**Kick-off: single-axis prosthetic foot, size 25**

A limb-fitting service lends artificial legs through its clinics. Its wearers work outdoors, barefoot or in thong sandals. Legs come back and go out again, so ankles outlive feet. The service needs a passive foot with one ankle hinge.

We supply 3,000 sets a year. Each set is a right foot with its ankle and a bare left foot for ankles the clinics already hold.

**Use**
- Wearer of 100 kg: 1.3 kN on heel or forefoot, about once a second.
- Toes-up moment at the ankle: 120 N m, stopped within 8 degrees.
- At least 12 degrees toes down at heel strike, with return unaided. No free play at rest.
- Rain, mud and daily washing.
- ISO 10328, level P5.

**Size**
- Foot 250 mm long, heel 10 mm higher than the ball.
- Right foot with ankle: 800 g at most, and 90 mm at most from the heel's sole to the top of the leg connector.
- It must look like a foot, and hold a sandal thong 4 mm thick beside the big toe.

**Must mate with**
- Legs: four-screw modular adapters. They take an inverted pyramid 17 mm across its top, 11 mm high, with 14 degree flanks, on a dome of 26 mm radius.
- The clinics' left ankles: a barrel in a half-round seat 26 mm wide, its axis 76 mm ahead of the back of the heel and 42 mm above the heel's sole. One M10 bolt holds it, with the ankle's own load plate, 40 mm across. Its heel spring, 24 mm across, stands 38 mm behind the bolt and 16 mm below the seat's axis.

**Service**
- A clinic technician moves the ankle to a new foot, and renews its worn parts, with hand tools and a bench vice.
- Nothing may work loose between yearly visits.

Processes and suppliers are open.

**Design reasoning**

## What a step asks of the hinge

At push-off the ankle must resist 120 N m. A stop can bear about 29 mm ahead of the hinge, so it sees 120 / 0.029 = 4.1 kN. The leg presses down with 1.3 kN, which leaves 2.8 kN pulling the hinge out of the foot. That pull sizes the hold-down.

At heel strike, 1.3 kN acts about 45 mm behind the hinge: roughly 60 N m. A spring 38 mm behind the hinge must then give 60 / 0.038 = 1.6 kN.

## One foot form for two ankles

The clinics' left ankles fix a seat, a bolt and a spring position. I use the same seat and spring pocket for the new right ankle. Left and right feet are then mirror twins, and only the bolt holes differ: two of 8.5 mm on the right, and one of 10.5 mm on the left, counterbored to 15 mm.

| Choice | Taken | Alternative, and why it loses |
|---|---|---|
| Core of the foot | Maple keel, about 95 g before its resin | The same block in glass-filled nylon weighs about 190 g. That is little more than maple with its resin, at 145 to 175 g, but its 20 mm sections would void in a mould |
| Hold-down | Studs with spacer shanks, over a soft cradle | Bolts that clamp the wood: two M6 at 6 N m give 10 kN, or 8.8 MPa under a 40 mm plate, all the time. Wood and bolts give about 0.2 mm, so drying by that much frees them |
| Heel spring | Rubber bumper | A steel coil of 5 mm wire on 18 mm mean diameter needs about 8 coils for 1.6 kN at 13 mm. That is 40 mm solid, where 20 mm remain |
| Toes-up stop | Broad polyurethane pad | A second bumper gives 1.6 kN × 29 mm = 46 N m of the 120 |

## Holding the hinge down without crushing wood

A steel yoke carries the axle. Two M6 studs join it to a 4 mm load plate under the keel. Each stud has an 8 mm shank, 20 mm long between its shoulders, so the nuts' preload runs from metal to metal.

What clamps the wood is the cradle between yoke and keel. It is 3.6 mm thick and is squeezed to 3.0, for an estimated 3.5 kN. If the wood dries by 0.2 mm, two thirds of the squeeze stays, less the polyurethane's own creep, which has to be measured.

At push-off each stud carries (2.8 + 3.5) / 2 = 3.2 kN. Tightening to 6 N m preloads its upper thread with about 5 kN, or 250 MPa on 20 mm², and the nut's 5 N m preload the lower one with about 4. Torque can miss that by 30 %, so whether the shoulders stay seated has to be measured, and the torque set to suit. Annealed 304 yields near 205 MPa, so the studs need cold-worked wire, as for A2-70 at 450. The plate presses the maple with 6.3 kN / 1,140 mm² = 5.5 MPa on average. Maple bears about 10 across the grain when dry, but only about 4.4 when soaked. So resin fills the keel right through.

The keel bends most under the stop: 1.3 kN × 63 mm = 82 N m. There it is 54 mm wide and 21.5 thick, so it sees 20 MPa along the grain, against a strength near 100. Its underside falls only 4.5 degrees toward the toes, so the grain runs through to the nose.

## Heel bumper and studded ramp

The bumper is 24 mm across and 33.5 high. At rest it is squeezed 2.8 mm, which presses the ankle's front lip up to 0.3 mm into small studs on the pad. That takes up the free play in rocking. At 15 degrees toes down it is squeezed 13 mm, or 39 %.

The pad grows from 5.5 to 8.5 mm toward the toes, because the lip sinks deepest there: 39.5 mm × sin 6° = 4.1 mm.

## The rocking body and its pin

Pyramid, dome, lugs, rear arm and lip are one steel casting, with the pyramid right over the hinge. With its root radius, the pyramid's neck is 12.9 mm square. If the adapter stood clear of the dome, the neck would see 120,000 / (12.9³ / 6) = 335 MPa before any notch effect, and an estimated 600 or so with it. Tempered 420 yields at about 700, which leaves too little for a load at every step. So the adapter must seat on the dome.

The axle is 10 mm across with a 6 mm bore. Each bush loads it with 1.4 kN, at most 10.3 mm from the lug's middle: 14 N m, or 170 MPa. The bushes see 2.8 kN / (2 × 12 × 10 mm) = 12 MPa, and run dry.

Yoke and flanges alone would need 0.15 mm of end play at each lug. So the yoke's outer end is cut back, which leaves 1.1 mm in the fork: 0.5 for a shim that spares the bush's lining, and 0.6 for a wave spring washer. Free, the washer is 1.0 high. Squeezed by 0.4, it gives an estimated 20 N, where the foot that hangs on it weighs 6.

## Toes, thong and skin

A slot parts the big toe from the second. It is about 5 mm wide near its root and narrows to under 3 mm ahead of that, which keeps the thong in. A 3 mm nylon leaf under the keel's nose springs the toes back, and is notched round the slot. Rubber carries the wearer. The foam shell only gives the shape.

## Pieces

| Piece | Material | Process, and what it asks |
|---|---|---|
| Keels | Maple, filled with resin | Routed and drilled, then impregnated under vacuum; painted where open |
| Shells | Polyurethane foam | Poured round the keel; collar 3 mm, bevelled at the rim |
| Soles | Natural rubber | Compression moulded; joint just above the foot's widest line; the recess's groove is stripped off its core |
| Plug | Natural rubber | Compression moulded; its rib springs out of the mould |
| Front pads | TPU, 85 Shore A | Injection moulded; 2 degrees of draft |
| Toe strips | PA6 | Injection moulded; one form for both feet |
| Ankle body | Stainless 420 | Investment cast, milled, hardened; bores ground in line |
| Axle | Stainless 420 | Turned, hardened, ground |
| Yoke | Stainless 304 | Investment cast, tapped, then reamed |
| Studs | Stainless 304 | Cold headed, threads rolled; 6,000 a year pay for the tools |
| Cradle | TPU, 80 Shore A | Injection moulded; drafted ends |
| Bumper | Natural rubber, 70 Shore A | Compression moulded round a core pin |
| Load plate | Stainless 420 | Laser cut, tapped, hardened; no stamping die at 3,000 |
| Bridge | PA6-GF30 | Injection moulded flat |

Bought: flanged PTFE-lined bushes, a shim, a wave spring washer, M6 nuts with captive conical washers, and screws. There are no cables or hoses.

## Building it, and opening it again

1. Press the pad's pegs into the keel, screw on the toe strip, glue on the sole and pour the shell. The left foot then still lacks its plug, which isn't in the model yet.
2. Tighten the studs in the yoke by their flats with 6 N m. Press in the bushes and set the yoke in the body. Slip shim and wave washer in beside the outer bush, slide in the axle and fit its screw.
3. Lay cradle and bumper in the foot, and lower the ankle.
4. From below, fit plate and nuts. Tighten to 5 N m, then onward until the twelve-point bridge slips over both, at 7 N m at most. One M3 screw holds the bridge. Press the plug into the sole until its rib sits in the groove.

To move the ankle, prise out the plug, and undo the bridge and two nuts. With the ankle out, one screw frees the axle, and new bushes are pressed in with a vice.

## Check against the brief

| Target | Verdict |
|---|---|
| 250 mm long, heel 10 mm up | Met as drawn, 250 and 10 |
| 1.3 kN and 120 N m | Worked stresses are within the materials, as long as the resin keeps the maple dry; to be tested. Fatigue, and the ankle body's lip and arm, have yet to be worked out |
| Toes up within 8 degrees | Expected at 5 to 6; to be tested |
| 12 degrees toes down, with return | Range is 15; bumper force to be tested |
| No play at rest | Met when new: in rocking, by the bumper's 2.8 mm squeeze, and sideways, by the wave washer's; the rubber's creep over a year, the washer's force and its drag on the return are to be tested. At 6 degrees toes up the arm rises 3.9 mm, more than that squeeze, so a click on return is to be tested |
| 800 g | Open, and missed if the keel takes up much resin. The model comes to an estimated 0.74 kg with plain maple; the resin adds about 50 to 80 g, which makes 0.79 to 0.82 kg. A foot has to be weighed, and where up to 20 g can come off has to be worked out |
| 90 mm high | Met, 80.7 |
| Leg adapter, clinics' left ankles | Met as drawn: pyramid 17 mm across, 11 high, 14 degrees, on a 26 mm radius; seat 26 wide, at 76 and 42; spring pocket 24.5 wide, 38 behind and 16 down. The left ankle's load plate and bolt end have 13 mm of depth under the keel; whether they fit is to be tried |
| Looks like a foot; 4 mm thong | Toes and nails are shaped. The slot has room, but the thong must press through the neck; to be tried |
| Rain, mud, washing | Open: the cavity still needs a cover and a drain; then to be tested |
| ISO 10328, P5 | To be tested; its static loads are well above walking loads, so studs, keel and ankle body must first be reckoned for them |
| Hand tools | Met for moving the ankle: the nuts take a 10 mm socket, the bridge's screw a 2 mm key. Drawing the pressed bushes out of the yoke is to be tried. The front pad is foamed in and is renewed with the foot |
| Nothing works loose | Nuts are locked by the bridge, other machine threads by thread lock; to be tested. The left ankle's bolt clamps the wood itself, and drying may free it: its torque must be asked of the service, and a spring washer for it worked out |
| 3,000 sets a year | Processes suit it |

Weak spots:
- The studs end only 1.8 mm inside the sole, and the rubber may sink 1.4 mm there under load. In an open recess a stone could reach them, and the wearer would then stand on steel and might slip. So a rubber plug fills the sole recess and covers them with 1.8 mm, held by a groove, as the recess widens downward. It is one more piece to take out at service, and its hold in mud and its wear under the studs have to be tested.
- The left foot has the groove but no plug, so its wearer may come to stand on the bolt's end. A plug for it has to be shaped round the clinics' load plate and bolt end, which must first be measured.
- The cavity is open and collects grit, and water that gets in can stand above the plug. It needs a cover and a drain, still to be designed before release.
- The wood depends on its resin and paint. Soaked, plain maple would crush under the plate and let the ankle work loose. So the keel is impregnated with resin right through; its crushing strength has to be tested wet.

Keel and plug hold up the release until they have passed these tests, and the left foot also waits for a plug of its own, because a wearer could fall. Both feet wait for the cavity's cover and drain too.

design.py (build123d, millimetres) builds the pieces and their assembly, and ends with product, the parts list, where each made piece names the folder of its shop programs. Its other words: bodies: what moves as one, the first standing still; joins: how the copies of a body hold; joints: a tree, each at 0 in the pose drawn; holds_by: the pair that keeps a setting, or hand, or load; springs: their two ends; order: each copy with the way it comes from, and how far; show: about six seconds of the product at work; beside: lies by the product; bends: pressed aside as the other moves; carries: the load of its use; yearly: how many are made in a year; spec: the ratings, loads, sizes and flows of such a product. Part 1 of 2:

FILE: design.py
"""Single-axis prosthetic feet, size 25: a right foot with two holes and its ankle, and a bare left foot with one hole.

A foot's own frame: y from the back of the heel to the toes, z up from the ball with the heel on its 10 mm block,
x toward the little toe of the right foot. The ankle's pieces have their origin on the hinge.
"""

import functools
import math
from bisect import bisect
from itertools import accumulate

from build123d import *


# Skin
LENGTH = 250
HEEL_RISE = 10
RIM_Z = HEEL_RISE + 62
RIM_WALL, RIM_LAND, RIM_BEVEL = 3, 1.5, 2  # the foam fills no wall under 3, so the collar is bevelled to its thin edge
WIDEST_Z = (26, 10)  # height of the widest line at heel and toe tip
HEEL_ROUND, BALL_ROUND = 68, 28  # lengths over which the body closes, behind and in front
BODY = [  # y, inner edge, outer edge, crown (cut off at the rim), fall toward the outer edge
    (0, -32, 31, 103, 0),
    (25, -32, 31.5, 97, 0),
    (48, -32.5, 32, 114, -0.02),
    (74, -33, 32.5, 136, -0.04),
    (100, -33.5, 32.5, 100, -0.04),
    (122, -35, 33.5, 73, 0),
    (145, -37, 34.5, 56, 0.08),
    (170, -40, 35.5, 42, 0.14),
    (190, -40, 34, 32, 0.18),
    (211, -37, 31, 22, 0.18),
]
SOLE = [  # y, height, share of the width that rounds up to the sides
    (0, HEEL_RISE, 0.85),
    (30, HEEL_RISE, 0.85),
    (60, HEEL_RISE, 0.85),
    (90, 9.5, 0.8),
    (115, 7, 0.75),
    (140, 3, 0.7),
    (175, 0, 0.65),
    (210, 1, 0.6),
    (LENGTH, 4, 0.6),
]
TOES = [  # from the big toe outward: length of the rounded tip; rows of y, inner edge, outer edge, crown
    (13, [(160, -34, -9, 38), (195, -39, -12.5, 29), (217, -38, -14, 23.5), (234, -36.5, -11.5, 22), (LENGTH, -34.5, -11, 19)]),
    (8, [(175, -15, 1, 33), (200, -12, 2, 25), (217, -10, 3, 21), (232, -10.5, 4, 21), (246, -10.5, 3.5, 17)]),
    (8, [(175, -2, 11, 31), (200, 0.5, 12, 23.5), (215, 1, 13, 20.5), (229, 2, 14, 20.5), (242, 1, 13.5, 16.5)]),
    (8, [(172, 9, 22, 29), (198, 10.5, 22.5, 22.5), (211, 11, 23, 20), (222, 12, 23, 19.5), (234, 10, 22.5, 16.5)]),
    (12, [(160, 17, 32, 24), (185, 20, 34, 25), (200, 21, 33, 22), (210, 20.5, 31, 20.5), (220, 17, 29, 17.5)]),
]
TOE_ROOT, TOE_FULLNESS = 20, 1.15
GROOVE_BLEND, ROOT_BLEND = 50, 180  # softness between two toes, and between toes and body
SLOT = [(-16.5, 249), (-13.5, 243), (-12.3, 236), (-13.3, 226), (-14.8, 216), (-14.2, 211), (-12.5, 209.5),
        (-10.5, 211), (-9.5, 216), (-9.3, 226), (-9.7, 236), (-8.6, 242), (-6, 247)]  # down the big toe and up the second
SLOT_WEB = (-11.5, 2.5, 238, 3.5)  # what the slot is cut from: x, half width, front end, half thickness
NAILS = [(-22.5, 242, 16, 13), (-3.5, 242.5, 7, 4.5), (7.5, 238.5, 6.5, 4.5), (16.5, 230.5, 6, 4.5), (25, 215.5, 4.5, 4.5)]  # x, y, width, length
NAIL_DEPTH, NAIL_FLARE = (1, 0.4), 1.3  # at its root and its tip; the fold round it opens upward
FAN_AT, FAN_AIM, FAN_RIBS, FAN_SQUEEZE, RIB_PITCH = (-10, 55), 3, 190, 0.14, 0.4  # the skin's ribs fan out from here, closest over the toes
SEAMS = (0, 4, 9, 18, 34, 54, 74, FAN_RIBS // 2)  # ribs at which its patches meet, on each side
UPPER_BANDS, LOWER_BANDS, BAND_RINGS = 7, 5, 6

# Cavity
AXIS_Y = 76
CAVITY_DRAFT = 2
TROUGH_R, TROUGH_Z, TROUGH_EDGE_R = 13, 52, 1.5
RAMP_ANGLE, DECK_ANGLE = 4, 14  # both fall away from the trough
STUD_D, STUD_HIGH = 4, 1.4
STUD_ARCS = [(17, 18, 23, 7, 72), (20.5, 10.5, 12.5, 5, 80)]  # middle ahead of the axis, half width, reach, count, degrees to each side
POCKET_Y, POCKET_D, POCKET_Z, POCKET_DRAFT, POCKET_EDGE_R = AXIS_Y - 38, 24.5, 36, 8, 0.8  # across its floor
SPOT_D, SPOT_DEPTH = 7, 0.5  # in the middle of that floor
HOLE_PITCH, HOLE_D = 22, 8.5  # two holes for the shanks of M6 studs
HOLES = [(side * HOLE_PITCH / 2, AXIS_Y) for side in (-1, 1)]
BOLT_D, SINK_D, SINK_Z = 10.5, 15, 34  # one hole for M10, and its counterbore
RECESS_D, RECESS_DRAFT = 44, 3  # in the sole
RECESS_GROOVE, RECESS_GROOVE_T = (13, 13.5, 16), 1.2  # heights of its lower edge, deepest line and upper edge; steep below, to hold the plug
PLUG_TIGHT, PLUG_PLAY = 0.1, 0.3  # in the recess, and round nuts and bridge

# Keel, front pad and toe strip
KEEL_W, KEEL_NOSE_W, KEEL_TAIL_R, KEEL_NOSE_R, KEEL_POCKET_D = 54, 42, 20, 14, 33
KEEL_TAIL_Y, KEEL_TAPER_Y, KEEL_INSTEP_Y, KEEL_NOSE_Y = POCKET_Y - KEEL_TAIL_R, 116, 146, 174
KEEL_SEAT_Y, KEEL_SEAT_Z, KEEL_NOSE_Z = (52, 98), 23, 27  # the flat for the load plate; the top of the nose
KEEL_RISE, KEEL_FALL = 5, 4.5  # of the underside behind and ahead of that flat; so gentle that the grain runs through to the nose
KEEL_COVER = 4  # foam over it under the deck
KEEL_BLEND_R, KEEL_EDGE_R = 50, (6, 3)  # the strip bends round the nose's lower edge
PAD_Y, PAD_T, PAD_W, PAD_DRAFT = (AXIS_Y + TROUGH_R, 122), (5.5, 8.5), 52, 2  # thickest in front, where it is squeezed most
PEG_D, PEG_L, PEG_PRESS, PEG_CHAMFER = 4, 5, 0.1, 0.5
PEGS = [(-15, 96), (15, 96)]
STRIP_T, STRIP_HOLE, STRIP_R = 3, 3.6, 3
STRIP = [(-22, 132), (22, 132), (25, 185), (22, 208), (16, 222), (-3, 232), (-6, 203), (-18, 203), (-19, 236), (-29, 236), (-30, 185)]
SCREW_D, SCREW_L, SCREW_POINT, PILOT_D, PILOT_DEPTH = 3, 16, 3.6, 2.1, 13
SCREWS = [(-11, 139), (11, 139), (0, 146), (-11, 154), (11, 154)]

# Ankle, sold apart from the foot and fitted here to the right one
TOES_DOWN, TOES_UP = 15, 6
STEP_LOAD, TOES_UP_MOMENT = 1300, 120  # N and N m, from a wearer of 100 kg
AXIS_RISE = 5  # over the middle of the trough
AXIS_Z = TROUGH_Z + AXIS_RISE
CHAMFER, EDGE_BREAK = 0.5, 0.3
AXLE_D, AXLE_END_D, AXLE_PLAY, AXLE_SHORT = 10, 8, 0.03, 2.9  # bores of the two lugs; its small end stops short of the screw's head
AXLE_TAP_DRILL, AXLE_SINK_D, AXLE_CORE_D, AXLE_CORE_L, DRILL_POINT = 4.2, 6.4, 6, 31, 118  # it is hollow, for lightness
AXLE_SCREW_D, AXLE_SCREW_L, AXLE_SCREW_HEAD, AXLE_SCREW_KEY = 5, 10, 11.2, 3  # ISO 10642
YOKE_R, YOKE_TOP_R, YOKE_L, YOKE_BORE, YOKE_SPOT_D, YOKE_SPOT = 10, 8, 34.3, 12, 8.5, 1  # its length before the outer end is cut back
YOKE_GAP, YOKE_WEB = 10, 4  # between its two eyes, and what joins them
BUSH_L, BUSH_FLANGE_D, BUSH_FLANGE_T = 11, 18, 1  # ISO 3547
BUSH_PRESS, BUSH_PLAY = 0.04, 0.02  # over the seat, and over the axle's nominal size when pressed in
SHIM_D, SHIM_BORE, SHIM_T = 16, 10.1, 0.5  # DIN 988
WAVE_D, WAVE_BORE, WAVE_H = 16, 10.5, 0.6  # as squeezed, from 1.0 free; it takes up the end play
FORK_W, FORK_L, FORK_NOSE_W, FORK_R, FORK_LEAD = YOKE_L + 2 * BUSH_FLANGE_T, 24, 31, 4.5, (0.6, 1.5)
ANKLE_W, CHEEK_T, TAIL_W = 47, 2.2, 21
PLAN_R, SIDE_R, WEB_R, ANKLE_EDGE_R, CORNER_R, ROOT_R = 13, 4, 10, 1, 2, 1
LUG_R, LUG_FLANK, LUG_LEAD_D = 9, 30, 8.6  # the lead-in leaves a flat for the axle's shoulder
PLATE_Z = (10, 13)  # underside and top
ARM_Y, ARM_T = (-14, -52), (5.2, 2.2)  # the rear arm at its root and its tail
BUMPER_Y, SPIGOT_D, SPIGOT_L, SPIGOT_TIP_R = POCKET_Y - AXIS_Y, 8.6, 6, 2
NOSE_Y = (20.5, 23, 36.5)  # back and front of the wall that carries the lip; where the cheeks run out on it
LIP_Y, LIP_W, LIP_T = 39.5, 25, (3.2, 2.5)  # thickness between the cheeks, and at the edge
LIP_SET = 0.3  # the bumper presses it so far into the studs
DOME_R, DOME_D, DOME_ROOT_R, DOME_WALL, VAULT_D, VAULT_Z = 26, 44, 1, 3, 33.6, 18
PYRAMID_TOP, PYRAMID_H, PYRAMID_Z, PYRAMID_ANGLE = 17, 11, 22.7, 14  # four-screw pyramid of modular leg adapters
PYRAMID_CORNER_R, PYRAMID_ROOT_R = 4, 2.5
CRADLE_L, CRADLE_DROP, CRADLE_DRAFT = 40, 1.5, 1  # its edges end under the middle of the trough
CRADLE_SQUEEZE, CRADLE_HOLE = 0.6, 7.8  # tight round the studs
BUMPER_D, BUMPER_BORE, BUMPER_EDGE_R, BUMPER_H = 24, 8, 1.5, 33.5  # free; it is fitted at 31
ROD_D, ROD_BLANK, ROD_PITCH, ROD_SHANK, ROD_CLEAR, ROD_KEY = 6, 5.35, 1, 8, 6.2, 3
ROD_ENDS, ROD_RELIEF = (7.5, 11.2), (6.4, 1.5)  # threads in the yoke and for the nut; the yoke's counterbore for the run-out
ROD_FLATS, ROD_FLATS_L = 7, 8  # for a 7 mm spanner or slotted socket, up from the lower shoulder
ROD_Z = YOKE_SPOT - AXIS_RISE - YOKE_R  # the upper shoulder
ROD_SPAN = AXIS_Z + ROD_Z - KEEL_SEAT_Z  # to the lower one
NUT_AF, NUT_H = 10, 5  # DIN 934
WASHER_D, WASHER_BORE, WASHER_T, WASHER_RIM, WASHER_H = 14, 6.4, 1.5, 1, 1.75  # DIN 6796, captive on the nut; as tightened, from 2 free
LOAD_PLATE_D, LOAD_PLATE_T = 40, 4
NUT_Z = KEEL_SEAT_Z - LOAD_PLATE_T
BRIDGE_H, BRIDGE_WALL, BRIDGE_PLAY, BRIDGE_LEAD, BRIDGE_HOLE = 3.5, 2, 0.2, 0.8, 3.4
BRIDGE_BOSS_D, BRIDGE_BOSS_H, BRIDGE_BOSS_R = 7, 2, 0.5  # it stands on the plate between the washers
BRIDGE_Z = NUT_Z - BRIDGE_BOSS_H - BRIDGE_H
BRIDGE_SCREW_D, BRIDGE_SCREW_L, BRIDGE_SCREW_HEAD, BRIDGE_SCREW_KEY = 3, 8, (5.7, 1.65), 2  # ISO 7380

RIGHT_AT, LEFT_AT = (58.5, 0.5, 1), (-56, 4.5, -0.8)

ON_Z, UNDER_Z = (Align.CENTER, Align.CENTER, Align.MIN), (Align.CENTER, Align.CENTER, Align.MAX)


def tan(degrees):
    return math.tan(math.radians(degrees))


def between(rows, y):
    """A table's other columns at y, on smooth curves through its rows."""
    k = min(max(bisect([row[0] for row in rows], y) - 1, 0), len(rows) - 2)
    before, a, b, after = rows[max(k - 1, 0)], rows[k], rows[k + 1], rows[min(k + 2, len(rows) - 1)]
    step = b[0] - a[0]
    t = min(max((y - a[0]) / step, 0), 1)
    values = []
    for i in range(1, len(a)):
        leaves, arrives = (b[i] - before[i]) / (b[0] - before[0]), (after[i] - a[i]) / (after[0] - a[0])
        values.append(a[i] + (b[i] - a[i]) * t * t * (3 - 2 * t) + step * t * (1 - t) * ((1 - t) * leaves - t * arrives))
    return values


def widest_z(y):
    return WIDEST_Z[0] + (WIDEST_Z[1] - WIDEST_Z[0]) * y / LENGTH


def blend(a, b, softness):
    """The greater of two, with a fillet where they cross."""
    return max(a, b) + max(softness - abs(a - b), 0) ** 3 / (6 * softness**2)


def closing(distance, length):
    """1 at an end, and 0 from that length inward."""
    return max(1 - distance / length, 0)


def toe_swell(x, y, tip, rows):
    inner, outer, crown = between(rows, y)
    across = (2 * x - inner - outer) / (outer - inner)
    oval = (across**2 + closing(rows[-1][0] - y, tip) ** 2) ** TOE_FULLNESS
    return (crown - widest_z(y)) ** 2 * (1 - oval - closing(y - rows[0][0], TOE_ROOT) ** 2)


def swell(x, y):
    """The square of the skin's height over its widest line; negative outside the foot. Body and toes are oval in section."""
    inner, outer, crown, fall = between(BODY, y)
    across = (2 * x - inner - outer) / (outer - inner)
    ends = closing(y, HEEL_ROUND) ** 3 + closing(BODY[-1][0] - y, BALL_ROUND) ** 3
    body = ((crown - widest_z(y)) * (1 - fall * across)) ** 2 * (1 - across**2 - ends)
    if y < TOES[0][1][0][0] - TOE_ROOT:
        return body
    big, *lesser = (toe_swell(x, y, *toe) for toe in TOES)
    foot = blend(blend(body, functools.reduce(functools.partial(blend, softness=GROOVE_BLEND), lesser), ROOT_BLEND), big, ROOT_BLEND)
    web_x, web_half, web_end, web_t = SLOT_WEB
    web = web_t**2 * (1 - max(abs(x - web_x) / web_half - 1, 0) ** 2 - max((y - web_end) / web_half, 0) ** 2)
    return blend(foot, web, 4 * web_t**2)


def top_z(x, y):
    return widest_z(y) + math.sqrt(max(swell(x, y), 0))


def sole_z(x, y):
    """The sole is flat across, and rounds up to the widest line."""
    z, rounded = between(SOLE, y)
    inside = max(swell(x, y), 0) / (between(BODY, y)[2] - widest_z(y)) ** 2
    return widest_z(y) - (widest_z(y) - z) * math.sqrt(1 - closing(inside, rounded) ** 3)


@functools.cache
def contour(z=None):
    """Where each rib of the fan meets the height z, or else the widest line; from the heel round the foot."""
    points = []
    for rib in range(FAN_RIBS):
        angle = math.radians(FAN_AIM) + 2 * math.atan(FAN_SQUEEZE * math.tan(math.pi * (rib / FAN_RIBS - 0.5)))
        along = Vector(math.sin(angle), math.cos(angle))
        near, far = 0, LENGTH / max(5 * abs(along.X), 1.2)
        while far - near > 1e-6:
            middle = (near + far) / 2
            x, y = FAN_AT[0] + middle * along.X, FAN_AT[1] + middle * along.Y
            near, far = (middle, far) if swell(x, y) > (z - widest_z(y) if z else 0) ** 2 else (near, middle)
        points.append(Vector(FAN_AT) + along * near)
    return points


def ring(points):
    """A smooth closed curve through one point on each rib, in stretches from seam to seam."""
    rim, points = contour(RIM_Z), [Vector(p) for p in [*points, points[0]]]
    steps = [(b - a).length + RIB_PITCH for a, b in zip(rim, rim[1:] + rim[:1])]
    slopes = [(b - a) / step for a, b, step in zip(points, points[1:], steps)]
    seams, edges = [*SEAMS, *(FAN_RIBS - rib for rib in reversed(SEAMS[:-1]))], []
    for first, last in zip(seams, seams[1:]):
        run = [0, *accumulate(steps[first:last])]
        ends = [(slopes[k - 1] * steps[k] + slopes[k] * steps[k - 1]) * run[-1] / (steps[k - 1] + steps[k]) for k in (first, last % FAN_RIBS)]
        edges.append(Edge.make_spline(points[first : last + 1], ends, parameters=[way / run[-1] for way in run], scale=False))
    return Wire(edges)


def half_skin(edge, end, end_z, height, bands):
    """The faces from the widest line to a level end: bands lofted through rings on the skin, closest where it curves most."""
    count = bands * BAND_RINGS
    rings = [ring([(p.X, p.Y, widest_z(p.Y)) for p in edge])]
    for k in range(1, count):
        share = 0.6 * (k / count) ** 2 + 0.4 * (k / count) ** 6
        plan = [a + (b - a) * share for a, b in zip(edge, end)]
        rings.append(ring([(p.X, p.Y, height(p.X, p.Y)) for p in plan]))
    rings.append(ring([(p.X, p.Y, end_z) for p in end]))
    lofts = [Shell.make_loft(rings[k : k + BAND_RINGS + 1]) for k in range(0, count, BAND_RINGS)]
    return [*(face for band in lofts for face in band.faces()), Face(rings[-1])]


@functools.cache
def skin():
    """The whole outside of the right foot, up to its rim."""
    edge, middle = contour(), Vector(FAN_AT[0], AXIS_Y)
    upper = half_skin(edge, contour(RIM_Z), RIM_Z, top_z, UPPER_BANDS)
    lower = half_skin(edge, [middle + (p - middle).normalized() * RECESS_D / 5 for p in edge], HEEL_RISE, sole_z, LOWER_BANDS)
    return Solid(Shell(upper + lower))


def nail(x, y, width, length):
    """What is sunk into a toe for its nail."""
    steps = [k / 3 - 1 for k in range(7)]
    grid = []
    for v in steps:
        depth = NAIL_DEPTH[0] + (NAIL_DEPTH[1] - NAIL_DEPTH[0]) * (v + 1) / 2
        corner = 0.4 + 0.08 * v  # rounder at the tip
        plan = [(x + width / 2 * u * math.sqrt(1 - corner * v * v), y + length / 2 * v * math.sqrt(1 - corner * u * u)) for u in steps]
        grid.append([(px, py, top_z(px, py) - depth) for px, py in plan])
    bed, middle = Face.make_surface_from_array_of_points(grid, tol=0.03), Vector(grid[3][3])
    lid = Pos(0, 0, 2 * NAIL_DEPTH[0]) * bed.scale(NAIL_FLARE, about=middle)
    fold = [Face.make_surface_from_curves(a, b) for a, b in zip(bed.edges(), lid.edges())]
    return Solid(Shell([bed, lid, *fold]))


def ramp_z(y):
    return TROUGH_Z - (y - AXIS_Y - TROUGH_R) * tan(RAMP_ANGLE)


def deck_z(y):
    return TROUGH_Z - (AXIS_Y - TROUGH_R - y) * tan(DECK_ANGLE)


def pad_z(y):
    """The underside of the front pad, which is the top of the keel."""
    share = (y - PAD_Y[0]) / (PAD_Y[1] - PAD_Y[0])
    return ramp_z(y) - PAD_T[0] - (PAD_T[1] - PAD_T[0]) * share


def seam_z(y):
    """The underside of the keel, which is the top of the sole."""
    return KEEL_SEAT_Z + max(KEEL_SEAT_Y[0] - y, 0) * tan(KEEL_RISE) - max(y - KEEL_SEAT_Y[1], 0) * tan(KEEL_FALL)


def studs():
    """Two arcs of studs on the ramp."""
    for middle, half, reach, count, spread in STUD_ARCS:
        for k in range(count):
            angle = math.radians(spread * (2 * k / (count - 1) - 1))
            yield half * math.sin(angle), AXIS_Y + middle + reach * math.cos(angle)


@functools.cache
def cavity():
    """The room for the ankle: ramp, trough, deck and pocket inside a thin collar."""
    rim = ring(contour(RIM_Z))
    spots = [(rim @ (k / 40), (rim % (k / 40)).cross(Vector(0, 0, 1))) for k in range(40)]
    walls = []
    throat, bevel = RIM_Z - RIM_BEVEL, RIM_WALL - RIM_LAND
    for z, wall in ((SINK_Z, RIM_WALL + (throat - SINK_Z) * tan(CAVITY_DRAFT)), (throat, RIM_WALL), (RIM_Z + RIM_BEVEL / 2, RIM_LAND - bevel / 2)):
        points = [p + inward * wall + (0, 0, z) for p, inward in spots]
        walls.append(Wire([Edge.make_spline(points, periodic=True, parameters=list(range(len(points) + 1)))]))
    front, back = AXIS_Y + TROUGH_R, AXIS_Y - TROUGH_R
    with BuildPart() as room:
        add(Solid.make_loft(walls, ruled=True))
        with BuildSketch(Plane.YZ) as floor:
            with BuildLine():
                Polyline((back, TROUGH_Z), (0, deck_z(0)), (0, 0), (LENGTH, 0), (LENGTH, ramp_z(LENGTH)), (front, TROUGH_Z))
                ThreePointArc((front, TROUGH_Z), (AXIS_Y, TROUGH_Z - TROUGH_R), (back, TROUGH_Z))
            make_face()
            fillet(floor.vertices().sort_by_distance((back, TROUGH_Z))[0], TROUGH_EDGE_R)
        extrude(amount=KEEL_W, both=True, mode=Mode.SUBTRACT)
        with Locations((0, POCKET_Y, POCKET_Z)):
            high = TROUGH_Z - POCKET_Z
            Cone(POCKET_D / 2, POCKET_D / 2 + high * tan(POCKET_DRAFT), high, align=ON_Z)
        fillet(room.edges(Select.NEW), POCKET_EDGE_R)
    return room.part


def recess_r(z):
    return RECESS_D / 2 - (z - HEEL_RISE) * tan(RECESS_DRAFT)


def recess(tight=0.0):
    """The round recess in the sole, up to the keel, with the groove that holds its plug."""
    low, deep, high = RECESS_GROOVE
    wall = [(recess_r(z) + tight + out, z) for z, out in ((0, 0), (low, 0), (deep, RECESS_GROOVE_T), (high, 0), (KEEL_SEAT_Z, 0))]
    with BuildPart() as plug:
        with BuildSketch(Plane.XZ):
            Polygon((0, 0), *wall, (0, KEEL_SEAT_Z), align=None)
        revolve(axis=Axis.Z)
    return Pos(0, AXIS_Y, 0) * plug.part


@functools.cache
def foot_form():
    """The right foot as it looks from outside, without studs and bolt holes."""
    outside, cuts = skin(), [cavity(), recess(), *(nail(*sizes) for sizes in NAILS)]
    with BuildPart() as foot:
        add(outside)
        add(cuts, mode=Mode.SUBTRACT)
        with BuildSketch():
            with BuildLine():
                Spline(*SLOT)
                Line(SLOT[-1], SLOT[0])
            make_face()
        extrude(amount=TROUGH_Z, dir=(0, 0, 1), mode=Mode.SUBTRACT)
    return foot.part


def under_seam():
    """All that lies under the keel's underside, seen from the side and carried on past heel and toes."""
    line = [(y, seam_z(y)) for y in (-KEEL_W, *KEEL_SEAT_Y, LENGTH + KEEL_W)]
    with BuildSketch() as side:
        Polygon((line[0][0], -RIM_Z), (line[-1][0], -RIM_Z), *reversed(line), align=None)
        fillet(side.vertices().sort_by_distance(line[2])[0], KEEL_BLEND_R)
    return side.sketch


def sole_room():
    side = under_seam()
    with BuildPart() as room:
        extrude(Plane.YZ * side, amount=LENGTH / 2, both=True)
    return room.part


def keel_profile():
    """The keel from the side: cut back over the heel cushion, flat at the nuts, and tapering to a nose at the ball."""
    below, nose, instep = under_seam(), (KEEL_NOSE_Y, KEEL_NOSE_Z), (KEEL_INSTEP_Y, pad_z(KEEL_INSTEP_Y))
    deck = [(y, deck_z(y) - KEEL_COVER) for y in (AXIS_Y, KEEL_TAIL_Y)]
    with BuildSketch() as side:
        Polygon((KEEL_TAIL_Y, 0), (KEEL_NOSE_Y, 0), nose, instep, (AXIS_Y, pad_z(AXIS_Y)), *deck, align=None)
        add(below, mode=Mode.SUBTRACT)
        fillet(side.vertices().sort_by_distance(instep)[0], KEEL_BLEND_R)
        fillet(side.vertices().sort_by_distance((KEEL_NOSE_Y, seam_z(KEEL_NOSE_Y)))[0], KEEL_EDGE_R[0])
        fillet(side.vertices().sort_by_distance(nose)[0], KEEL_EDGE_R[1])
        with Locations((AXIS_Y, TROUGH_Z)):
            Circle(TROUGH_R, mode=Mode.SUBTRACT)
    return side.sketch


def keel_plan():
    """The keel from above: round at the heel, widest under trough and pad, and with rounded corners at the nose."""
    corners = [(KEEL_TAIL_R - 1, KEEL_TAIL_Y - 1), (KEEL_W / 2, AXIS_Y - TROUGH_R), (KEEL_W / 2, KEEL_TAPER_Y), (KEEL_NOSE_W / 2, KEEL_NOSE_Y + 1)]
    with BuildSketch() as plan:
        Polygon(*corners, *[(-x, y) for x, y in reversed(corners)], align=None)
        fillet(plan.vertices().group_by(Axis.Y)[0], KEEL_TAIL_R)
        fillet(plan.vertices().group_by(Axis.Y)[-1], KEEL_NOSE_R)
    return plan.sketch


@functools.cache
def keel_blank():
    side, plan = keel_profile(), keel_plan()
    with BuildPart() as keel:
        extrude(Plane.YZ * side, amount=KEEL_W / 2, both=True)
        extrude(plan, amount=RIM_Z, mode=Mode.INTERSECT)
        with Locations((0, POCKET_Y, POCKET_Z)):
            Cylinder(KEEL_POCKET_D / 2, TROUGH_Z, align=ON_Z, mode=Mode.SUBTRACT)
    return keel.part


def bolt_holes(right):
    """Two on the right. One with a counterbore on the left, for a one-bolt ankle that brings its own load plate."""
    with BuildPart() as holes:
        with Locations(*[(x, y, KEEL_SEAT_Z) for x, y in (HOLES if right else [(0, AXIS_Y)])]):
            Cylinder((HOLE_D if right else BOLT_D) / 2, TROUGH_Z - KEEL_SEAT_Z, align=ON_Z)
        if not right:
            with Locations((0, AXIS_Y, SINK_Z)):
                Cylinder(SINK_D / 2, TROUGH_Z - SINK_Z, align=ON_Z)
    return holes.part


def strip_place():
    """The strip's middle plane, under the keel's nose."""
    return Pos(0, KEEL_SEAT_Y[1], KEEL_SEAT_Z) * Rot(-KEEL_FALL, 0, 0) * Pos(0, -KEEL_SEAT_Y[1], -STRIP_T / 2)


def drilled_keel(right):
    blank, holes = keel_blank(), bolt_holes(right)
    with BuildPart() as keel:
        add(blank)
        add(holes, mode=Mode.SUBTRACT)
        with Locations((0, POCKET_Y, POCKET_Z - SPOT_DEPTH)):
            Cylinder(SPOT_D / 2, SPOT_DEPTH, align=ON_Z, mode=Mode.SUBTRACT)
        with Locations(*[(x, y, pad_z(y) - PEG_L - CHAMFER) for x, y in PEGS]):
            Cylinder(PEG_D / 2, 2 * PEG_L, align=ON_Z, mode=Mode.SUBTRACT)
        with Locations(*[strip_place() * Pos(x, y) for x, y in SCREWS]):
            Cylinder(PILOT_D / 2, PILOT_DEPTH + STRIP_T / 2, align=ON_Z, mode=Mode.SUBTRACT)
    return keel.part


def make_right_keel():
    return drilled_keel(right=True)


def make_left_keel():
    return drilled_keel(right=False)


@functools.cache
def pad_blank():
    """The ramp, a little larger than the cavity's floor, so that the collar laps over its edge."""
    back, front, low = PAD_Y[0] - TROUGH_R, PAD_Y[1] + TROUGH_R, pad_z(PAD_Y[1] + TROUGH_R)
    with BuildPart() as pad:
        for z in (low, TROUGH_Z + 1):
            with BuildSketch(Plane.XY.offset(z)), Locations((0, PAD_Y[0])):
                draft = (z - low) * tan(PAD_DRAFT)
                Ellipse(PAD_W / 2 - draft, PAD_Y[1] - PAD_Y[0] - draft, rotation=180)
        loft()
        with BuildSketch(Plane.YZ):
            Polygon((back, pad_z(back)), (front, low), (front, ramp_z(front)), (PAD_Y[0], TROUGH_Z), (back, TROUGH_Z), align=None)
            with Locations((AXIS_Y, TROUGH_Z)):
                Circle(TROUGH_R, mode=Mode.SUBTRACT)
        extrude(amount=PAD_W, both=True, mode=Mode.INTERSECT)
    return pad.part


@functools.cache
def studded_pad():
    blank, ball = pad_blank(), (STUD_D**2 / 4 + STUD_HIGH**2) / (2 * STUD_HIGH)
    with BuildPart() as pad:
        add(blank)
        with Locations(*[(x, y, ramp_z(y) + STUD_HIGH - ball) for x, y in studs()]):
            Sphere(ball, rotation=(0, 90, 0))
    return pad.part


def make_front_pad():
    """The toes-up stop: solid polyurethane of 85 Shore A in the foot's colour, pegged to the keel and foamed in. It gives 120 N m at 5 to 6 degrees."""
    studded = studded_pad()
    with BuildPart() as pad:
        add(studded)
        with Locations(*[(x, y, pad_z(y) - PEG_L) for x, y in PEGS]):
            Cylinder((PEG_D + PEG_PRESS) / 2, PEG_L + 1, align=ON_Z)
        chamfer([edge for edge in pad.edges(Select.LAST).group_by(Axis.Z)[0]], PEG_CHAMFER)
    return pad.part


def strip_outline():
    with BuildSketch() as outline:
        Polygon(*STRIP, align=None)
        fillet(outline.vertices(), STRIP_R)
    return outline.sketch


def make_toe_strip():
    """A nylon leaf that springs the toes back. Notched round the slot, and countersunk on both faces: it is turned over for the left foot."""
    outline = strip_outline()
    with BuildPart() as strip:
        extrude(outline, amount=STRIP_T / 2, both=True)
        with Locations(*[Rot(0, turn, 0) * Pos(x, y, STRIP_T / 2) for turn in (0, 180) for x, y in SCREWS]):
            CounterSinkHole(STRIP_HOLE / 2, SCREW_D, depth=STRIP_T, counter_sink_angle=90)
    return strip.part


def strip_bed():
    outline = strip_outline()
    with BuildPart() as bed:
        extrude(strip_place() * outline, amount=STRIP_T / 2, both=True)
    return bed.part


@functools.cache
def make_right_sole():
    """Sole and heel cushion carry the wearer."""
    form, room, bed = foot_form(), sole_room(), strip_bed()
    with BuildPart() as sole:
        add(form)
        add(room, mode=Mode.INTERSECT)
        add(bed, mode=Mode.SUBTRACT)
    return sole.part


@functools.cache
def make_right_shell():
    """Self-skinning polyurethane foam, poured round keel and pad onto the sole. It carries no load."""
    form, cuts = foot_form(), [sole_room(), keel_blank(), pad_blank()]
    with BuildPart() as shell:
        add(form)
        for cut in cuts:
            add(cut, mode=Mode.SUBTRACT)
    return shell.part


def make_left_sole():
    right = make_right_sole()
    with BuildPart() as sole:
        mirror(right, about=Plane.YZ)
    return sole.part


def make_left_shell():
    right = make_right_shell()
    with BuildPart() as shell:
        mirror(right, about=Plane.YZ)
    return shell.part


def lip_z(y):
    """The underside of the ankle's front lip, which rests on the studs."""
    return ramp_z(AXIS_Y + y) + STUD_HIGH - LIP_SET - AXIS_Z


def arm_z(y):
    """The underside of its rear arm: a flat seat without a rim, so that the bumper bulges freely."""
    share = (y - ARM_Y[0]) / (ARM_Y[1] - ARM_Y[0])
    return PLATE_Z[1] - ARM_T[0] - (ARM_T[1] - ARM_T[0]) * share


def ankle_plan():
    """The rocking body from above: widest at the lugs, tapering to the tail and the lip."""
    half = ANKLE_W / 2
    corners = [(TAIL_W / 2, ARM_Y[1]), (half, -FORK_L / 2), (half, FORK_L / 2), (LIP_W / 2, LIP_Y)]
    with BuildSketch() as plan:
        Polygon(*corners, *[(-x, y) for x, y in reversed(corners)], align=None)
        fillet(plan.vertices(), PLAN_R)
    return plan.sketch


def ankle_side():
    """The rocking body from the side: a tapering arm behind, the lug, and cheeks that fall to the lip."""
    tail, edge, top = ARM_Y[1] - 2, LIP_Y + 2, PLATE_Z[1]
    flank = math.radians(LUG_FLANK)
    heel = (-LUG_R * math.cos(flank), -LUG_R * math.sin(flank))
    web_y = heel[0] - (arm_z(ARM_Y[0]) - heel[1]) * tan(LUG_FLANK)
    web, brow = (web_y, arm_z(web_y)), (NOSE_Y[1] + 2, top)
    lip = [(y, lip_z(y) + LIP_T[1]) for y in (edge, NOSE_Y[2])]
    with BuildSketch() as side:
        Polygon((tail, arm_z(tail)), web, heel, (0, lip_z(0)), (edge, lip_z(edge)), *lip, brow, (tail, top), align=None)
        Circle(LUG_R)
        fillet([side.vertices().sort_by_distance(p)[0] for p in (brow, lip[1])], SIDE_R)
        fillet([side.vertices().sort_by_distance(p)[0] for p in (web, (LUG_R, lip_z(LUG_R)))], WEB_R)
    return side.sketch


def fork_plan():
    """The room for the yoke, between the rocking body's lugs and under its dome."""
    corners = [(FORK_W / 2, ARM_Y[0]), (FORK_W / 2, FORK_L / 2), (FORK_NOSE_W / 2, NOSE_Y[0])]
    with BuildSketch() as floor:
        Polygon(*corners, *[(-x, y) for x, y in reversed(corners)], align=None)
        fillet(floor.vertices(), FORK_R)
    return floor.sketch


def dome_centre_z():
    return PLATE_Z[1] - math.sqrt(DOME_R**2 - DOME_D**2 / 4)


def ankle_hollow(stock):
    """The room under the rocking body: the fork, with stock for the cutter and a lead-in for the yoke, and the vault of the dome."""
    floor = offset(fork_plan(), amount=-stock)
    with BuildPart() as room:
        extrude(Pos(0, 0, PLATE_Z[0]) * floor, amount=RIM_Z, dir=(0, 0, -1))
        fillet(room.edges().group_by(Axis.Z)[-1], ROOT_R)
        with BuildSketch(Plane.XZ) as vault:
            with Locations((0, dome_centre_z())):
                Circle(DOME_R - DOME_WALL)
            Rectangle(VAULT_D / 2, VAULT_Z, align=Align.MIN, mode=Mode.INTERSECT)
            fillet(vault.vertices().filter_by(lambda corner: corner.X > 1 and corner.Y > 1), SIDE_R)
        revolve(axis=Axis.Z)
        with BuildSketch(Plane.XZ), Locations((0, -LUG_R)):
            mouth, slope = FORK_W + 2 * FORK_LEAD[0], math.degrees(math.atan2(FORK_LEAD[1], FORK_LEAD[0]))
            Trapezoid(mouth, 2 * FORK_LEAD[1], slope, align=(Align.CENTER, Align.MIN))
        extrude(amount=LUG_R, both=True)
    return room.part


def nose_pocket():
    """Between the cheeks, over the lip; open to the front, so that it drains."""
    plan = ankle_plan()
    with BuildPart() as pocket:
        with BuildSketch() as floor:
            add(plan)
            offset(amount=-CHEEK_T)
            split(bisect_by=Plane.ZX.offset(NOSE_Y[1]))
            fillet(floor.vertices().group_by(Axis.Y)[0], CORNER_R)
        extrude(amount=RIM_Z, both=True)
        split(bisect_by=Plane.XY.rotated((-RAMP_ANGLE, 0, 0)).move(Pos(0, 0, lip_z(0) + LIP_T[0])))
        fillet(pocket.faces().sort_by(Axis.Z)[0].edges(), ROOT_R)
    return pocket.part


def ankle_casting(stock=0.0):
    """The rocking body as cast; the pyramid's root is a full radius, which no cutter touches."""
    plan, side, cuts, top = ankle_plan(), ankle_side(), [ankle_hollow(stock), nose_pocket()], PLATE_Z[1]
    with BuildPart() as body:
        extrude(Plane.YZ * side, amount=ANKLE_W, both=True)
        extrude(plan, amount=RIM_Z, both=True, mode=Mode.INTERSECT)
        walls = [face for face in body.faces() if abs(face.normal_at().Z) < 0.01]
        fillet([e for face in walls for e in face.edges() if sum(e in other.edges() for other in walls) == 1], ANKLE_EDGE_R)
        with BuildSketch(Plane.XZ):
            land = (math.sqrt(DOME_R**2 - (PYRAMID_Z - dome_centre_z()) ** 2), PYRAMID_Z)
            with BuildLine():
                Polyline(land, (0, PYRAMID_Z), (0, top), (DOME_D / 2, top))
                RadiusArc(land, (DOME_D / 2, top), DOME_R)
            make_face()
        revolve(axis=Axis.Z)
        fillet(body.faces().filter_by(GeomType.SPHERE).sort_by(SortBy.AREA)[-1].edges().sort_by(Axis.Z)[0], DOME_ROOT_R)
        with BuildSketch(Plane.XY.offset(PYRAMID_Z + PYRAMID_H)):
            RectangleRounded(PYRAMID_TOP, PYRAMID_TOP, PYRAMID_CORNER_R)
        extrude(amount=-PYRAMID_H, taper=PYRAMID_ANGLE)
        fillet(body.edges(Select.LAST).group_by(Axis.Z)[0], PYRAMID_ROOT_R)
        with Locations((0, BUMPER_Y, arm_z(BUMPER_Y) - SPIGOT_L)):
            Cylinder(SPIGOT_D / 2, SPIGOT_L + 1, align=ON_Z)
        tip, root = body.edges(Select.LAST).filter_by(lambda edge: edge.is_closed).sort_by(Axis.Z)
        fillet(tip, SPIGOT_TIP_R)
        fillet(root, ROOT_R)
        add(cuts, mode=Mode.SUBTRACT)
    return body.part


def make_ankle_body():
    """Rocks with the axle: pyramid and hollow dome for the leg, an arm whose spigot grips the bumper, and a broad, round-edged lip for the pad."""
    casting = ankle_casting()
    with BuildPart() as body:
        add(casting)
        with Locations(Plane.YZ.offset(ANKLE_W / 2)):
            CounterSinkHole(AXLE_D / 2, AXLE_D / 2 + CHAMFER, depth=ANKLE_W / 2, counter_sink_angle=90)
        with Locations(Plane.ZY.offset(ANKLE_W / 2)):
            CounterSinkHole(AXLE_END_D / 2, AXLE_SCREW_HEAD / 2, depth=ANKLE_W / 2, counter_sink_angle=90)
        with Locations(Plane.ZY.offset(FORK_W / 2)):
            Cone(LUG_LEAD_D / 2, 0, LUG_LEAD_D / 2 / tan(DRILL_POINT / 2), align=ON_Z, mode=Mode.SUBTRACT)
    return body.part


def yoke_end(side):
    """From the middle to the yoke's end, which is cut back on the outer side for shim and wave washer."""
    return YOKE_L / 2 - (SHIM_T + WAVE_H if side > 0 else 0)


def yoke_casting(stock=0.0):
    with BuildPart() as bar:
        with BuildSketch(Plane.YZ):
            flank = math.asin((YOKE_R - YOKE_TOP_R) / AXIS_RISE)
            high = (YOKE_TOP_R * math.cos(flank), YOKE_TOP_R * math.sin(flank))
            low = (YOKE_R * math.cos(flank), YOKE_R * math.sin(flank) - AXIS_RISE)
            with BuildLine():
                ThreePointArc(high, (0, YOKE_TOP_R), (-high[0], high[1]))
                ThreePointArc(low, (0, -YOKE_R - AXIS_RISE), (-low[0], low[1]))
                Line(high, low)
                Line((-high[0], high[1]), (-low[0], low[1]))
            make_face()
        extrude(amount=YOKE_L / 2 + stock, both=True)
        with BuildSketch(Plane.XZ), Locations((0, YOKE_WEB - AXIS_RISE - YOKE_R)):
            RectangleRounded(YOKE_GAP, YOKE_L, ROOT_R, align=(Align.CENTER, Align.MIN))
        extrude(amount=YOKE_L, both=True, mode=Mode.SUBTRACT)
    return bar.part


def make_yoke():
    """The link that holds the axle down: two eyes for the bushes, tapped for two studs and spot-faced for their shoulders."""
    casting = yoke_casting()
    with BuildPart() as yoke:
        add(casting)
        split(bisect_by=Plane.ZY.offset(-yoke_end(1)))
        with Locations(Plane.YZ.offset(yoke_end(1)), Plane.ZY.offset(yoke_end(-1))):
            CounterSinkHole(YOKE_BORE / 2, YOKE_BORE / 2 + CHAMFER, depth=YOKE_L / 2, counter_sink_angle=90)
        with Locations((0, 0, ROD_Z)), GridLocations(HOLE_PITCH, 0, 2, 1):
            Cylinder(YOKE_SPOT_D / 2, YOKE_SPOT + 1, align=UNDER_Z, mode=Mode.SUBTRACT)
            Cylinder(ROD_RELIEF[0] / 2, ROD_RELIEF[1], align=ON_Z, mode=Mode.SUBTRACT)
            Cylinder(ROD_D / 2, -ROD_Z, align=ON_Z, mode=Mode.SUBTRACT)
    return yoke.part


def make_bush():
    """Runs dry on the axle; its flange takes the side load."""
    with BuildPart() as bush:
        Cylinder((YOKE_BORE + BUSH_PRESS) / 2, BUSH_L, align=UNDER_Z)
        Cylinder(BUSH_FLANGE_D / 2, BUSH_FLANGE_T, align=ON_Z)
        Hole((AXLE_D + BUSH_PLAY) / 2)
        ends = bush.edges().filter_by(GeomType.CIRCLE).group_by(Axis.Z)
        chamfer([ends[0].sort_by(SortBy.RADIUS)[-1], *ends[-1]], EDGE_BREAK)
    return bush.part


def make_shim():
    """Keeps the wave washer off the bush's lining."""
    with BuildPart() as shim:
        Cylinder(SHIM_D / 2, SHIM_T, align=ON_Z)
        Hole(SHIM_BORE / 2)
    return shim.part


def make_wave_washer():
    """Presses the yoke against the far lug. Drawn as the room that it fills when squeezed."""
    with BuildPart() as washer:
        Cylinder(WAVE_D / 2, WAVE_H, align=ON_Z)
        Hole(WAVE_BORE / 2)
    return washer.part


def make_axle():
    """Slides in by hand, and out again for new bushes. One screw draws its shoulder against the far lug."""
    shoulder, end = FORK_W / 2, ANKLE_W / 2 - AXLE_SHORT
    with BuildPart() as axle:
        with Locations((0, 0, shoulder)):
            Cylinder((AXLE_D - AXLE_PLAY) / 2, shoulder + ANKLE_W / 2, align=UNDER_Z)
            Cylinder((AXLE_END_D - AXLE_PLAY) / 2, end - shoulder, align=ON_Z)
        rims = axle.edges().filter_by(GeomType.CIRCLE).group_by(Axis.Z)
        chamfer([*rims[0], rims[1].sort_by(SortBy.RADIUS)[-1], *rims[2]], EDGE_BREAK)
        with Locations((0, 0, end)):
            CounterSinkHole(AXLE_SCREW_D / 2, AXLE_SINK_D / 2, depth=AXLE_SCREW_L, counter_sink_angle=90)
            Hole(AXLE_TAP_DRILL / 2)
        with Locations((0, 0, AXLE_CORE_L - ANKLE_W / 2)):
            Cylinder(AXLE_CORE_D / 2, AXLE_CORE_L, align=UNDER_Z, mode=Mode.SUBTRACT)
            Cone(AXLE_CORE_D / 2, 0, AXLE_CORE_D / 2 / tan(DRILL_POINT / 2), align=ON_Z, mode=Mode.SUBTRACT)
    return axle.part


def cradle_ends():
    """The cradle's length, with draft from its upper edges."""
    with BuildPart() as span:
        with BuildSketch(Plane.XY.offset(-AXIS_RISE - CRADLE_DROP)):
            Rectangle(CRADLE_L, 3 * TROUGH_R)
        extrude(amount=-TROUGH_R, taper=CRADLE_DRAFT)
    return span.part


def make_cradle():
    """The lower bushing, polyurethane of 80 Shore A, drawn free. Squeezed by a sixth, it holds the keel on the plate with 3.5 kN,
    follows the wood as it dries, and seals trough and holes."""
    span = cradle_ends()
    with BuildPart() as cradle:
        with BuildSketch(Plane.YZ):
            with Locations((0, -AXIS_RISE)):
                Circle(TROUGH_R)
            with Locations((0, CRADLE_SQUEEZE - AXIS_RISE)):
                Circle(YOKE_R, mode=Mode.SUBTRACT)
        extrude(amount=CRADLE_L, both=True)
        add(span, mode=Mode.INTERSECT)
        with GridLocations(HOLE_PITCH, 0, 2, 1):
            Hole(CRADLE_HOLE / 2)
    return cradle.part


def make_bumper():
    """Rear stop and return spring, 70 Shore A: 30 N m at 10 degrees, and 60 at the end of the range. Its bore is tight on the arm's spigot."""
    with BuildPart() as bumper:
        Cylinder(BUMPER_D / 2, BUMPER_H, align=ON_Z)
        fillet(bumper.edges().filter_by(GeomType.CIRCLE), BUMPER_EDGE_R)
        Hole(BUMPER_BORE / 2)
    return bumper.part


def make_load_plate():
    """Clamped on the studs' shoulders, it spreads their pull over the wood; hardened, so that it doesn't dish."""
    with BuildPart() as plate:
        with BuildSketch():
            Circle(LOAD_PLATE_D / 2)
            Circle(BRIDGE_SCREW_D / 2, mode=Mode.SUBTRACT)
            with GridLocations(HOLE_PITCH, 0, 2, 1):
                Circle(ROD_CLEAR / 2, mode=Mode.SUBTRACT)
        extrude(amount=LOAD_PLATE_T)
    return plate.part


def make_bridge():
    """Its twelve-point holes go over both nuts, so that neither can turn; a screw holds its boss to the plate."""
    corner = (NUT_AF + BRIDGE_PLAY) / math.sqrt(3)
    with BuildPart() as bridge:
        with BuildSketch():
            SlotCenterToCenter(HOLE_PITCH, 2 * (corner + BRIDGE_WALL))
            with GridLocations(HOLE_PITCH, 0, 2, 1):
                for turn in (0, 30):
                    RegularPolygon(corner, 6, rotation=turn, mode=Mode.SUBTRACT)
        extrude(amount=BRIDGE_H)
        with Locations((0, 0, BRIDGE_H)), GridLocations(HOLE_PITCH, 0, 2, 1):
            Cone(corner + EDGE_BREAK - 2 * BRIDGE_LEAD, corner + EDGE_BREAK, 2 * BRIDGE_LEAD, align=UNDER_Z, mode=Mode.SUBTRACT)
        with Locations((0, 0, BRIDGE_H)):
            Cylinder(BRIDGE_BOSS_D / 2, BRIDGE_BOSS_H, align=ON_Z)
        fillet(bridge.edges(Select.LAST).filter_by(GeomType.CIRCLE).sort_by(Axis.Z)[0], BRIDGE_BOSS_R)
        Hole(BRIDGE_HOLE / 2)
    return bridge.part


def make_plug():
    """Fills the sole recess and covers studs, nuts and bridge, so that the wearer never stands on steel. It goes in either way round."""
    form, corner, cover_z = recess(PLUG_TIGHT), (NUT_AF + BRIDGE_PLAY) / math.sqrt(3), KEEL_SEAT_Z - ROD_ENDS[1]
    with BuildPart() as plug:
        add(form)
        with Locations((0, AXIS_Y, HEEL_RISE)):
            Cylinder(RECESS_D, NUT_Z - HEEL_RISE, align=ON_Z, mode=Mode.INTERSECT)
        with BuildSketch(Plane.XY.offset(BRIDGE_Z)), Locations((0, AXIS_Y)):
            SlotCenterToCenter(HOLE_PITCH, 2 * (corner + BRIDGE_WALL + PLUG_PLAY))
        extrude(amount=KEEL_SEAT_Z - BRIDGE_Z, mode=Mode.SUBTRACT)
        with Locations(*[(x, y, cover_z) for x, y in HOLES]):
            Cylinder(corner + PLUG_PLAY, ROD_ENDS[1], align=ON_Z, mode=Mode.SUBTRACT)
        with Locations((0, AXIS_Y, cover_z)):
            Cylinder(BRIDGE_SCREW_HEAD[0] / 2 + PLUG_PLAY, ROD_ENDS[1], align=ON_Z, mode=Mode.SUBTRACT)
    return plug.part


def make_strip_screw():
    with BuildPart() as screw:
        Cone(SCREW_D / 2, SCREW_D, SCREW_D / 2, align=UNDER_Z)
        shank = SCREW_L - SCREW_POINT
        Cylinder(SCREW_D / 2, shank, align=UNDER_Z)
        with Locations((0, 0, -shank)):
            Cone(0.15, SCREW_D / 2, SCREW_POINT, align=UNDER_Z)
    return screw.part


def make_stud():
    """Run in by its socket and tightened by its flats, it stops on its upper shoulder clear of the bush.
    Its shank is the spacer: the nut's 5 to 7 N m never reach the wood."""
    with BuildPart() as stud:
        Cylinder(ROD_SHANK / 2, ROD_SPAN, align=UNDER_Z)
        with BuildSketch(Plane.XY.offset(-ROD_SPAN)), GridLocations(ROD_FLATS + ROD_SHANK, 0, 2, 1):
            Rectangle(ROD_SHANK, ROD_SHANK)
        extrude(amount=ROD_FLATS_L, mode=Mode.SUBTRACT)
        for shoulder, length in zip((Pos(), Pos(0, 0, -ROD_SPAN) * Rot(180, 0, 0)), ROD_ENDS):
            with Locations(shoulder):
                Cylinder(ROD_BLANK / 2, ROD_PITCH, align=ON_Z)
            with Locations(shoulder * Pos(0, 0, ROD_PITCH)):
                Cylinder(ROD_D / 2, length - ROD_PITCH, align=ON_Z)
        ends = stud.edges().sort_by(Axis.Z)
        chamfer([ends[0], ends[-1]], CHAMFER)
        with BuildSketch(Plane.XY.offset(-ROD_SPAN - ROD_ENDS[1])):
            RegularPolygon(ROD_KEY / 2, 6, major_radius=False)
        extrude(amount=ROD_KEY, mode=Mode.SUBTRACT)
    return stud.part


def make_nut():
    """Its captive conical washer keeps the preload as the joint settles, and gives while the nut is turned onward to suit the bridge."""
    bore, rim, top = WASHER_BORE / 2, WASHER_D / 2, NUT_H + WASHER_H
    with BuildPart() as nut:
        with BuildSketch():
            RegularPolygon(NUT_AF / 2, 6, major_radius=False)
            Circle(ROD_D / 2, mode=Mode.SUBTRACT)
        extrude(amount=NUT_H)
        with BuildSketch(Plane.XZ):
            Polygon((bore, NUT_H), (bore + WASHER_RIM, NUT_H), (rim, top - WASHER_T), (rim, top), (rim - WASHER_RIM, top), (bore, NUT_H + WASHER_T), align=None)
        revolve(axis=Axis.Z)
    return nut.part


def make_axle_screw():
    with BuildPart() as screw:
        Cylinder(AXLE_SCREW_D / 2, AXLE_SCREW_L, align=UNDER_Z)
        chamfer(screw.edges().sort_by(Axis.Z)[0], CHAMFER)
        Cone(AXLE_SCREW_D / 2, AXLE_SCREW_HEAD / 2, (AXLE_SCREW_HEAD - AXLE_SCREW_D) / 2, align=UNDER_Z)
        with BuildSketch():
            RegularPolygon(AXLE_SCREW_KEY / 2, 6, major_radius=False)
        extrude(amount=-0.7 * AXLE_SCREW_KEY, mode=Mode.SUBTRACT)
    return screw.part


def make_bridge_screw():
    across, high = BRIDGE_SCREW_HEAD
    with BuildPart() as screw:
        Cylinder(across / 2, high, align=ON_Z)
        fillet(screw.edges().sort_by(Axis.Z)[-1], high - EDGE_BREAK)
        Cylinder(BRIDGE_SCREW_D / 2, BRIDGE_SCREW_L, align=UNDER_Z)
        chamfer(screw.edges().sort_by(Axis.Z)[0], EDGE_BREAK)
        with BuildSketch(Plane.XY.offset(high)):
            RegularPolygon(BRIDGE_SCREW_KEY / 2, 6, major_radius=False)
        extrude(amount=-0.6 * BRIDGE_SCREW_KEY, mode=Mode.SUBTRACT)
    return screw.part


def on_table(x, y, turn):
    heel, ball = ([(k, sole_z(0, k)) for k in span] for span in (range(1, AXIS_Y), range(AXIS_Y, KEEL_NOSE_Y)))
    slope, y0, z0 = min(max(((z0 - z1) / (y1 - y0), y0, z0) for y1, z1 in ball) for y0, z0 in heel)
    lean = math.atan(slope)
    return Pos(x, y, -y0 * math.sin(lean) - z0 * math.cos(lean)) * Rot(0, 0, turn) * Rot(math.degrees(lean), 0, 0)

RIGHT, LEFT = on_table(*RIGHT_AT), on_table(*LEFT_AT)
ANKLE = RIGHT * Pos(0, AXIS_Y, AXIS_Z)
RIGHT_STRIP, LEFT_STRIP = RIGHT * strip_place(), LEFT * strip_place()

if __name__ == "__main__":
    pad, strip, screw, bush, stud, nut = make_front_pad(), make_toe_strip(), make_strip_screw(), make_bush(), make_stud(), make_nut()
    assembly = Compound(children=[
        RIGHT * make_right_shell(),  # Right shell-1
        RIGHT * make_right_sole(),  # Right sole-1
        RIGHT * make_right_keel(),  # Right keel-1
        RIGHT * pad,  # Front pad-1
        RIGHT_STRIP * strip,  # Toe strip-1
        LEFT * make_left_shell(),  # Left shell-1
        LEFT * make_left_sole(),  # Left sole-1
        LEFT * make_left_keel(),  # Left keel-1
        LEFT * pad,  # Front pad-2
        LEFT_STRIP * Rot(0, 180, 0) * strip,  # Toe strip-2
        *[at * Pos(x, y, -STRIP_T / 2) * Rot(180, 0, 0) * screw for at in (RIGHT_STRIP, LEFT_STRIP) for x, y in SCREWS],  # Strip screw
        ANKLE * make_cradle(),  # Cradle-1
        ANKLE * make_yoke(),  # Yoke-1
        *[ANKLE * Rot(0, 90 * side, 0) * Pos(0, 0, yoke_end(side)) * bush for side in (-1, 1)],  # Bush
        ANKLE * Rot(0, 90, 0) * Pos(0, 0, yoke_end(1) + BUSH_FLANGE_T) * make_shim(),  # Shim-1
        ANKLE * Rot(0, 90, 0) * Pos(0, 0, FORK_W / 2 - WAVE_H) * make_wave_washer(),  # Wave washer-1
        *[ANKLE * Pos(x, 0, ROD_Z) * stud for x, y in HOLES],  # Stud
        ANKLE * make_ankle_body(),  # Ankle body-1
        ANKLE * Rot(0, -90, 0) * make_axle(),  # Axle-1
        ANKLE * Rot(0, -90, 0) * Pos(0, 0, ANKLE_W / 2) * make_axle_screw(),  # Axle screw-1
        RIGHT * Pos(0, POCKET_Y, POCKET_Z) * make_bumper(),  # Bumper-1
        RIGHT * Pos(0, AXIS_Y, NUT_Z) * make_load_plate(),  # Load plate-1
        *[RIGHT * Pos(x, y, NUT_Z - WASHER_H - NUT_H) * nut for x, y in HOLES],  # Nut
        RIGHT * Pos(0, AXIS_Y, BRIDGE_Z) * make_bridge(),  # Bridge-1
        RIGHT * Pos(0, AXIS_Y, BRIDGE_Z) * Rot(180, 0, 0) * make_bridge_screw(),  # Bridge screw-1
        RIGHT * make_plug(),  # Plug-1
    ])


def place(frame, *point):
    return list((frame * Pos(*point)).position)


def way(frame, *direction):
    return list((frame * Pos(*direction)).position - frame.position)


def put(copies, frame, direction, travel):
    return {"put": copies, "from": way(frame, *direction), "travel": travel}


def thread(male, d, pitch, start, end):
    return {"male": male, "d": d, "pitch": pitch, "from": start, "to": end}


UP, DOWN, INNER, OUTER = (0, 0, 1), (0, 0, -1), (-1, 0, 0), (1, 0, 0)
RIGHT_SCREWS, LEFT_SCREWS = ([f"Strip screw-{k + 1 + side * len(SCREWS)}" for k in range(len(SCREWS))] for side in (0, 1))
BROWN = "#56372c"
AXLE_END_Z = ANKLE_W / 2 - AXLE_SHORT

product = {
    "name": "Single-axis prosthetic foot size 25",
    "yearly": 3000,
    "pieces": {
        "Right shell": {"folder": "right_shell", "material": "foam", "finish": f"{BROWN} plastic"},
        "Left shell": {"folder": "left_shell", "material": "foam", "finish": f"{BROWN} plastic"},
        "Right sole": {"folder": "right_sole", "material": "rubber NR", "finish": f"{BROWN} plastic"},
        "Left sole": {"folder": "left_sole", "material": "rubber NR", "finish": f"{BROWN} plastic"},
        "Right keel": {"folder": "right_keel", "material": "maple", "finish": f"{BROWN} paint"},  # filled with resin, and painted where the foam leaves it open
        "Left keel": {"folder": "left_keel", "material": "maple", "finish": f"{BROWN} paint"},
        "Front pad": {"folder": "front_pad", "material": "TPU", "finish": f"{BROWN} plastic"},
        "Toe strip": {"folder": "toe_strip", "material": "PA6", "finish": "white plastic"},
        "Strip screw": {"bought": f"WOOD {SCREW_D}x{SCREW_L}", "finish": "stainless steel"},
        "Cradle": {"folder": "cradle", "material": "TPU", "finish": "black plastic"},
        "Yoke": {"folder": "yoke", "material": "stainless steel 304", "finish": "stainless steel",
                 "threads": [thread(False, ROD_D, ROD_PITCH, [x, 0, ROD_Z + ROD_RELIEF[1]], [x, 0, -YOKE_BORE / 2]) for x, y in HOLES]},
        "Bush": {"bought": "flanged plain bush ISO 3547 10x12x12, PTFE-lined bronze", "material": "phosphor bronze", "finish": "bronze"},
        "Shim": {"bought": f"shim ring DIN 988 {AXLE_D}x{SHIM_D}x{SHIM_T}, stainless", "material": "stainless steel 304", "finish": "stainless steel"},
        "Wave washer": {"bought": f"wave spring washer {WAVE_BORE}x{WAVE_D}x0.2, three waves, 1.0 high, hard-rolled stainless", "material": "stainless steel 304", "finish": "stainless steel"},
        "Stud": {"folder": "stud", "material": "stainless steel 304", "finish": "stainless steel",
                 "threads": [thread(True, ROD_D, ROD_PITCH, [0, 0, ROD_PITCH], [0, 0, ROD_ENDS[0]]),
                             thread(True, ROD_D, ROD_PITCH, [0, 0, -ROD_SPAN - ROD_PITCH], [0, 0, -ROD_SPAN - ROD_ENDS[1]])]},
        "Ankle body": {"folder": "ankle_body", "material": "stainless steel 420", "finish": "stainless steel"},
        "Axle": {"folder": "axle", "material": "stainless steel 420", "finish": "stainless steel",
                 "threads": [thread(False, AXLE_SCREW_D, 0.8, [0, 0, AXLE_END_Z], [0, 0, AXLE_END_Z - AXLE_SCREW_L])]},
        "Axle screw": {"bought": f"ISO10642 M{AXLE_SCREW_D}x{AXLE_SCREW_L}", "finish": "stainless steel"},
        "Bumper": {"folder": "bumper", "material": "rubber NR", "finish": "black rubber"},
        "Load plate": {"folder": "load_plate", "material": "stainless steel 420", "finish": "stainless steel",
                       "threads": [thread(False, BRIDGE_SCREW_D, 0.5, [0, 0, 0], [0, 0, LOAD_PLATE_T])]},
        "Nut": {"bought": f"hexagon nut M{ROD_D} with captive conical spring washer DIN 6796, stainless", "material": "stainless steel 304", "finish": "stainless steel",
                "threads": [thread(False, ROD_D, ROD_PITCH, [0, 0, 0], [0, 0, NUT_H])]},
        "Bridge": {"folder": "bridge", "material": "PA6-GF30", "finish": "black plastic"},
        "Bridge screw": {"bought": f"ISO7380 M{BRIDGE_SCREW_D}x{BRIDGE_SCREW_L}", "finish": "stainless steel"},
        "Plug": {"folder": "plug", "material": "rubber NR", "finish": f"{BROWN} plastic"},
    },
    "bodies": {"foot": ["Right shell-1"], "shank": ["Ankle body-1", "Axle-1", "Axle screw-1", "Shim-1", "Wave washer-1"]},
    "joins": [
        *[["Right shell-1", copy, "overmould"] for copy in ("Right keel-1", "Right sole-1", "Front pad-1", "Toe strip-1")],
        *[["Left shell-1", copy, "overmould"] for copy in ("Left keel-1", "Left sole-1", "Front pad-2", "Toe strip-2")],
        ["Right sole-1", "Right keel-1", "glue"],
        ["Left sole-1", "Left keel-1", "glue"],
        ["Front pad-1", "Right keel-1", "press"],
        ["Front pad-2", "Left keel-1", "press"],
        ["Plug-1", "Right sole-1", "press"],
        ["Bush-1", "Yoke-1", "press"],
        ["Bush-2", "Yoke-1", "press"],
        ["Stud-1", "Yoke-1", "glue"],  # thread lock
        ["Stud-2", "Yoke-1", "glue"],
    ],
    # The wearer's weight works the one axis, against the bumper behind and the pad in front: there is no drive, sensor, board or cable.
    # The toes also bend up by 25 degrees, as sole and strip give over the whole ball; they have no joint here
    "joints": [
        {"name": "ankle", "type": "hinge", "on": "foot", "moves": "shank", "at": place(ANKLE, 0, 0, 0), "axis": way(ANKLE, *OUTER),
         "range": [-TOES_UP, TOES_DOWN], "holds_by": "load"},
    ],
    "springs": [{"copy": "Bumper-1", "from": ["foot", place(RIGHT, 0, POCKET_Y, POCKET_Z)], "to": ["shank", place(RIGHT, 0, POCKET_Y, POCKET_Z + BUMPER_H)]}],
    "bends": [["Front pad-1", "Ankle body-1"], ["Plug-1", "Right sole-1"]],
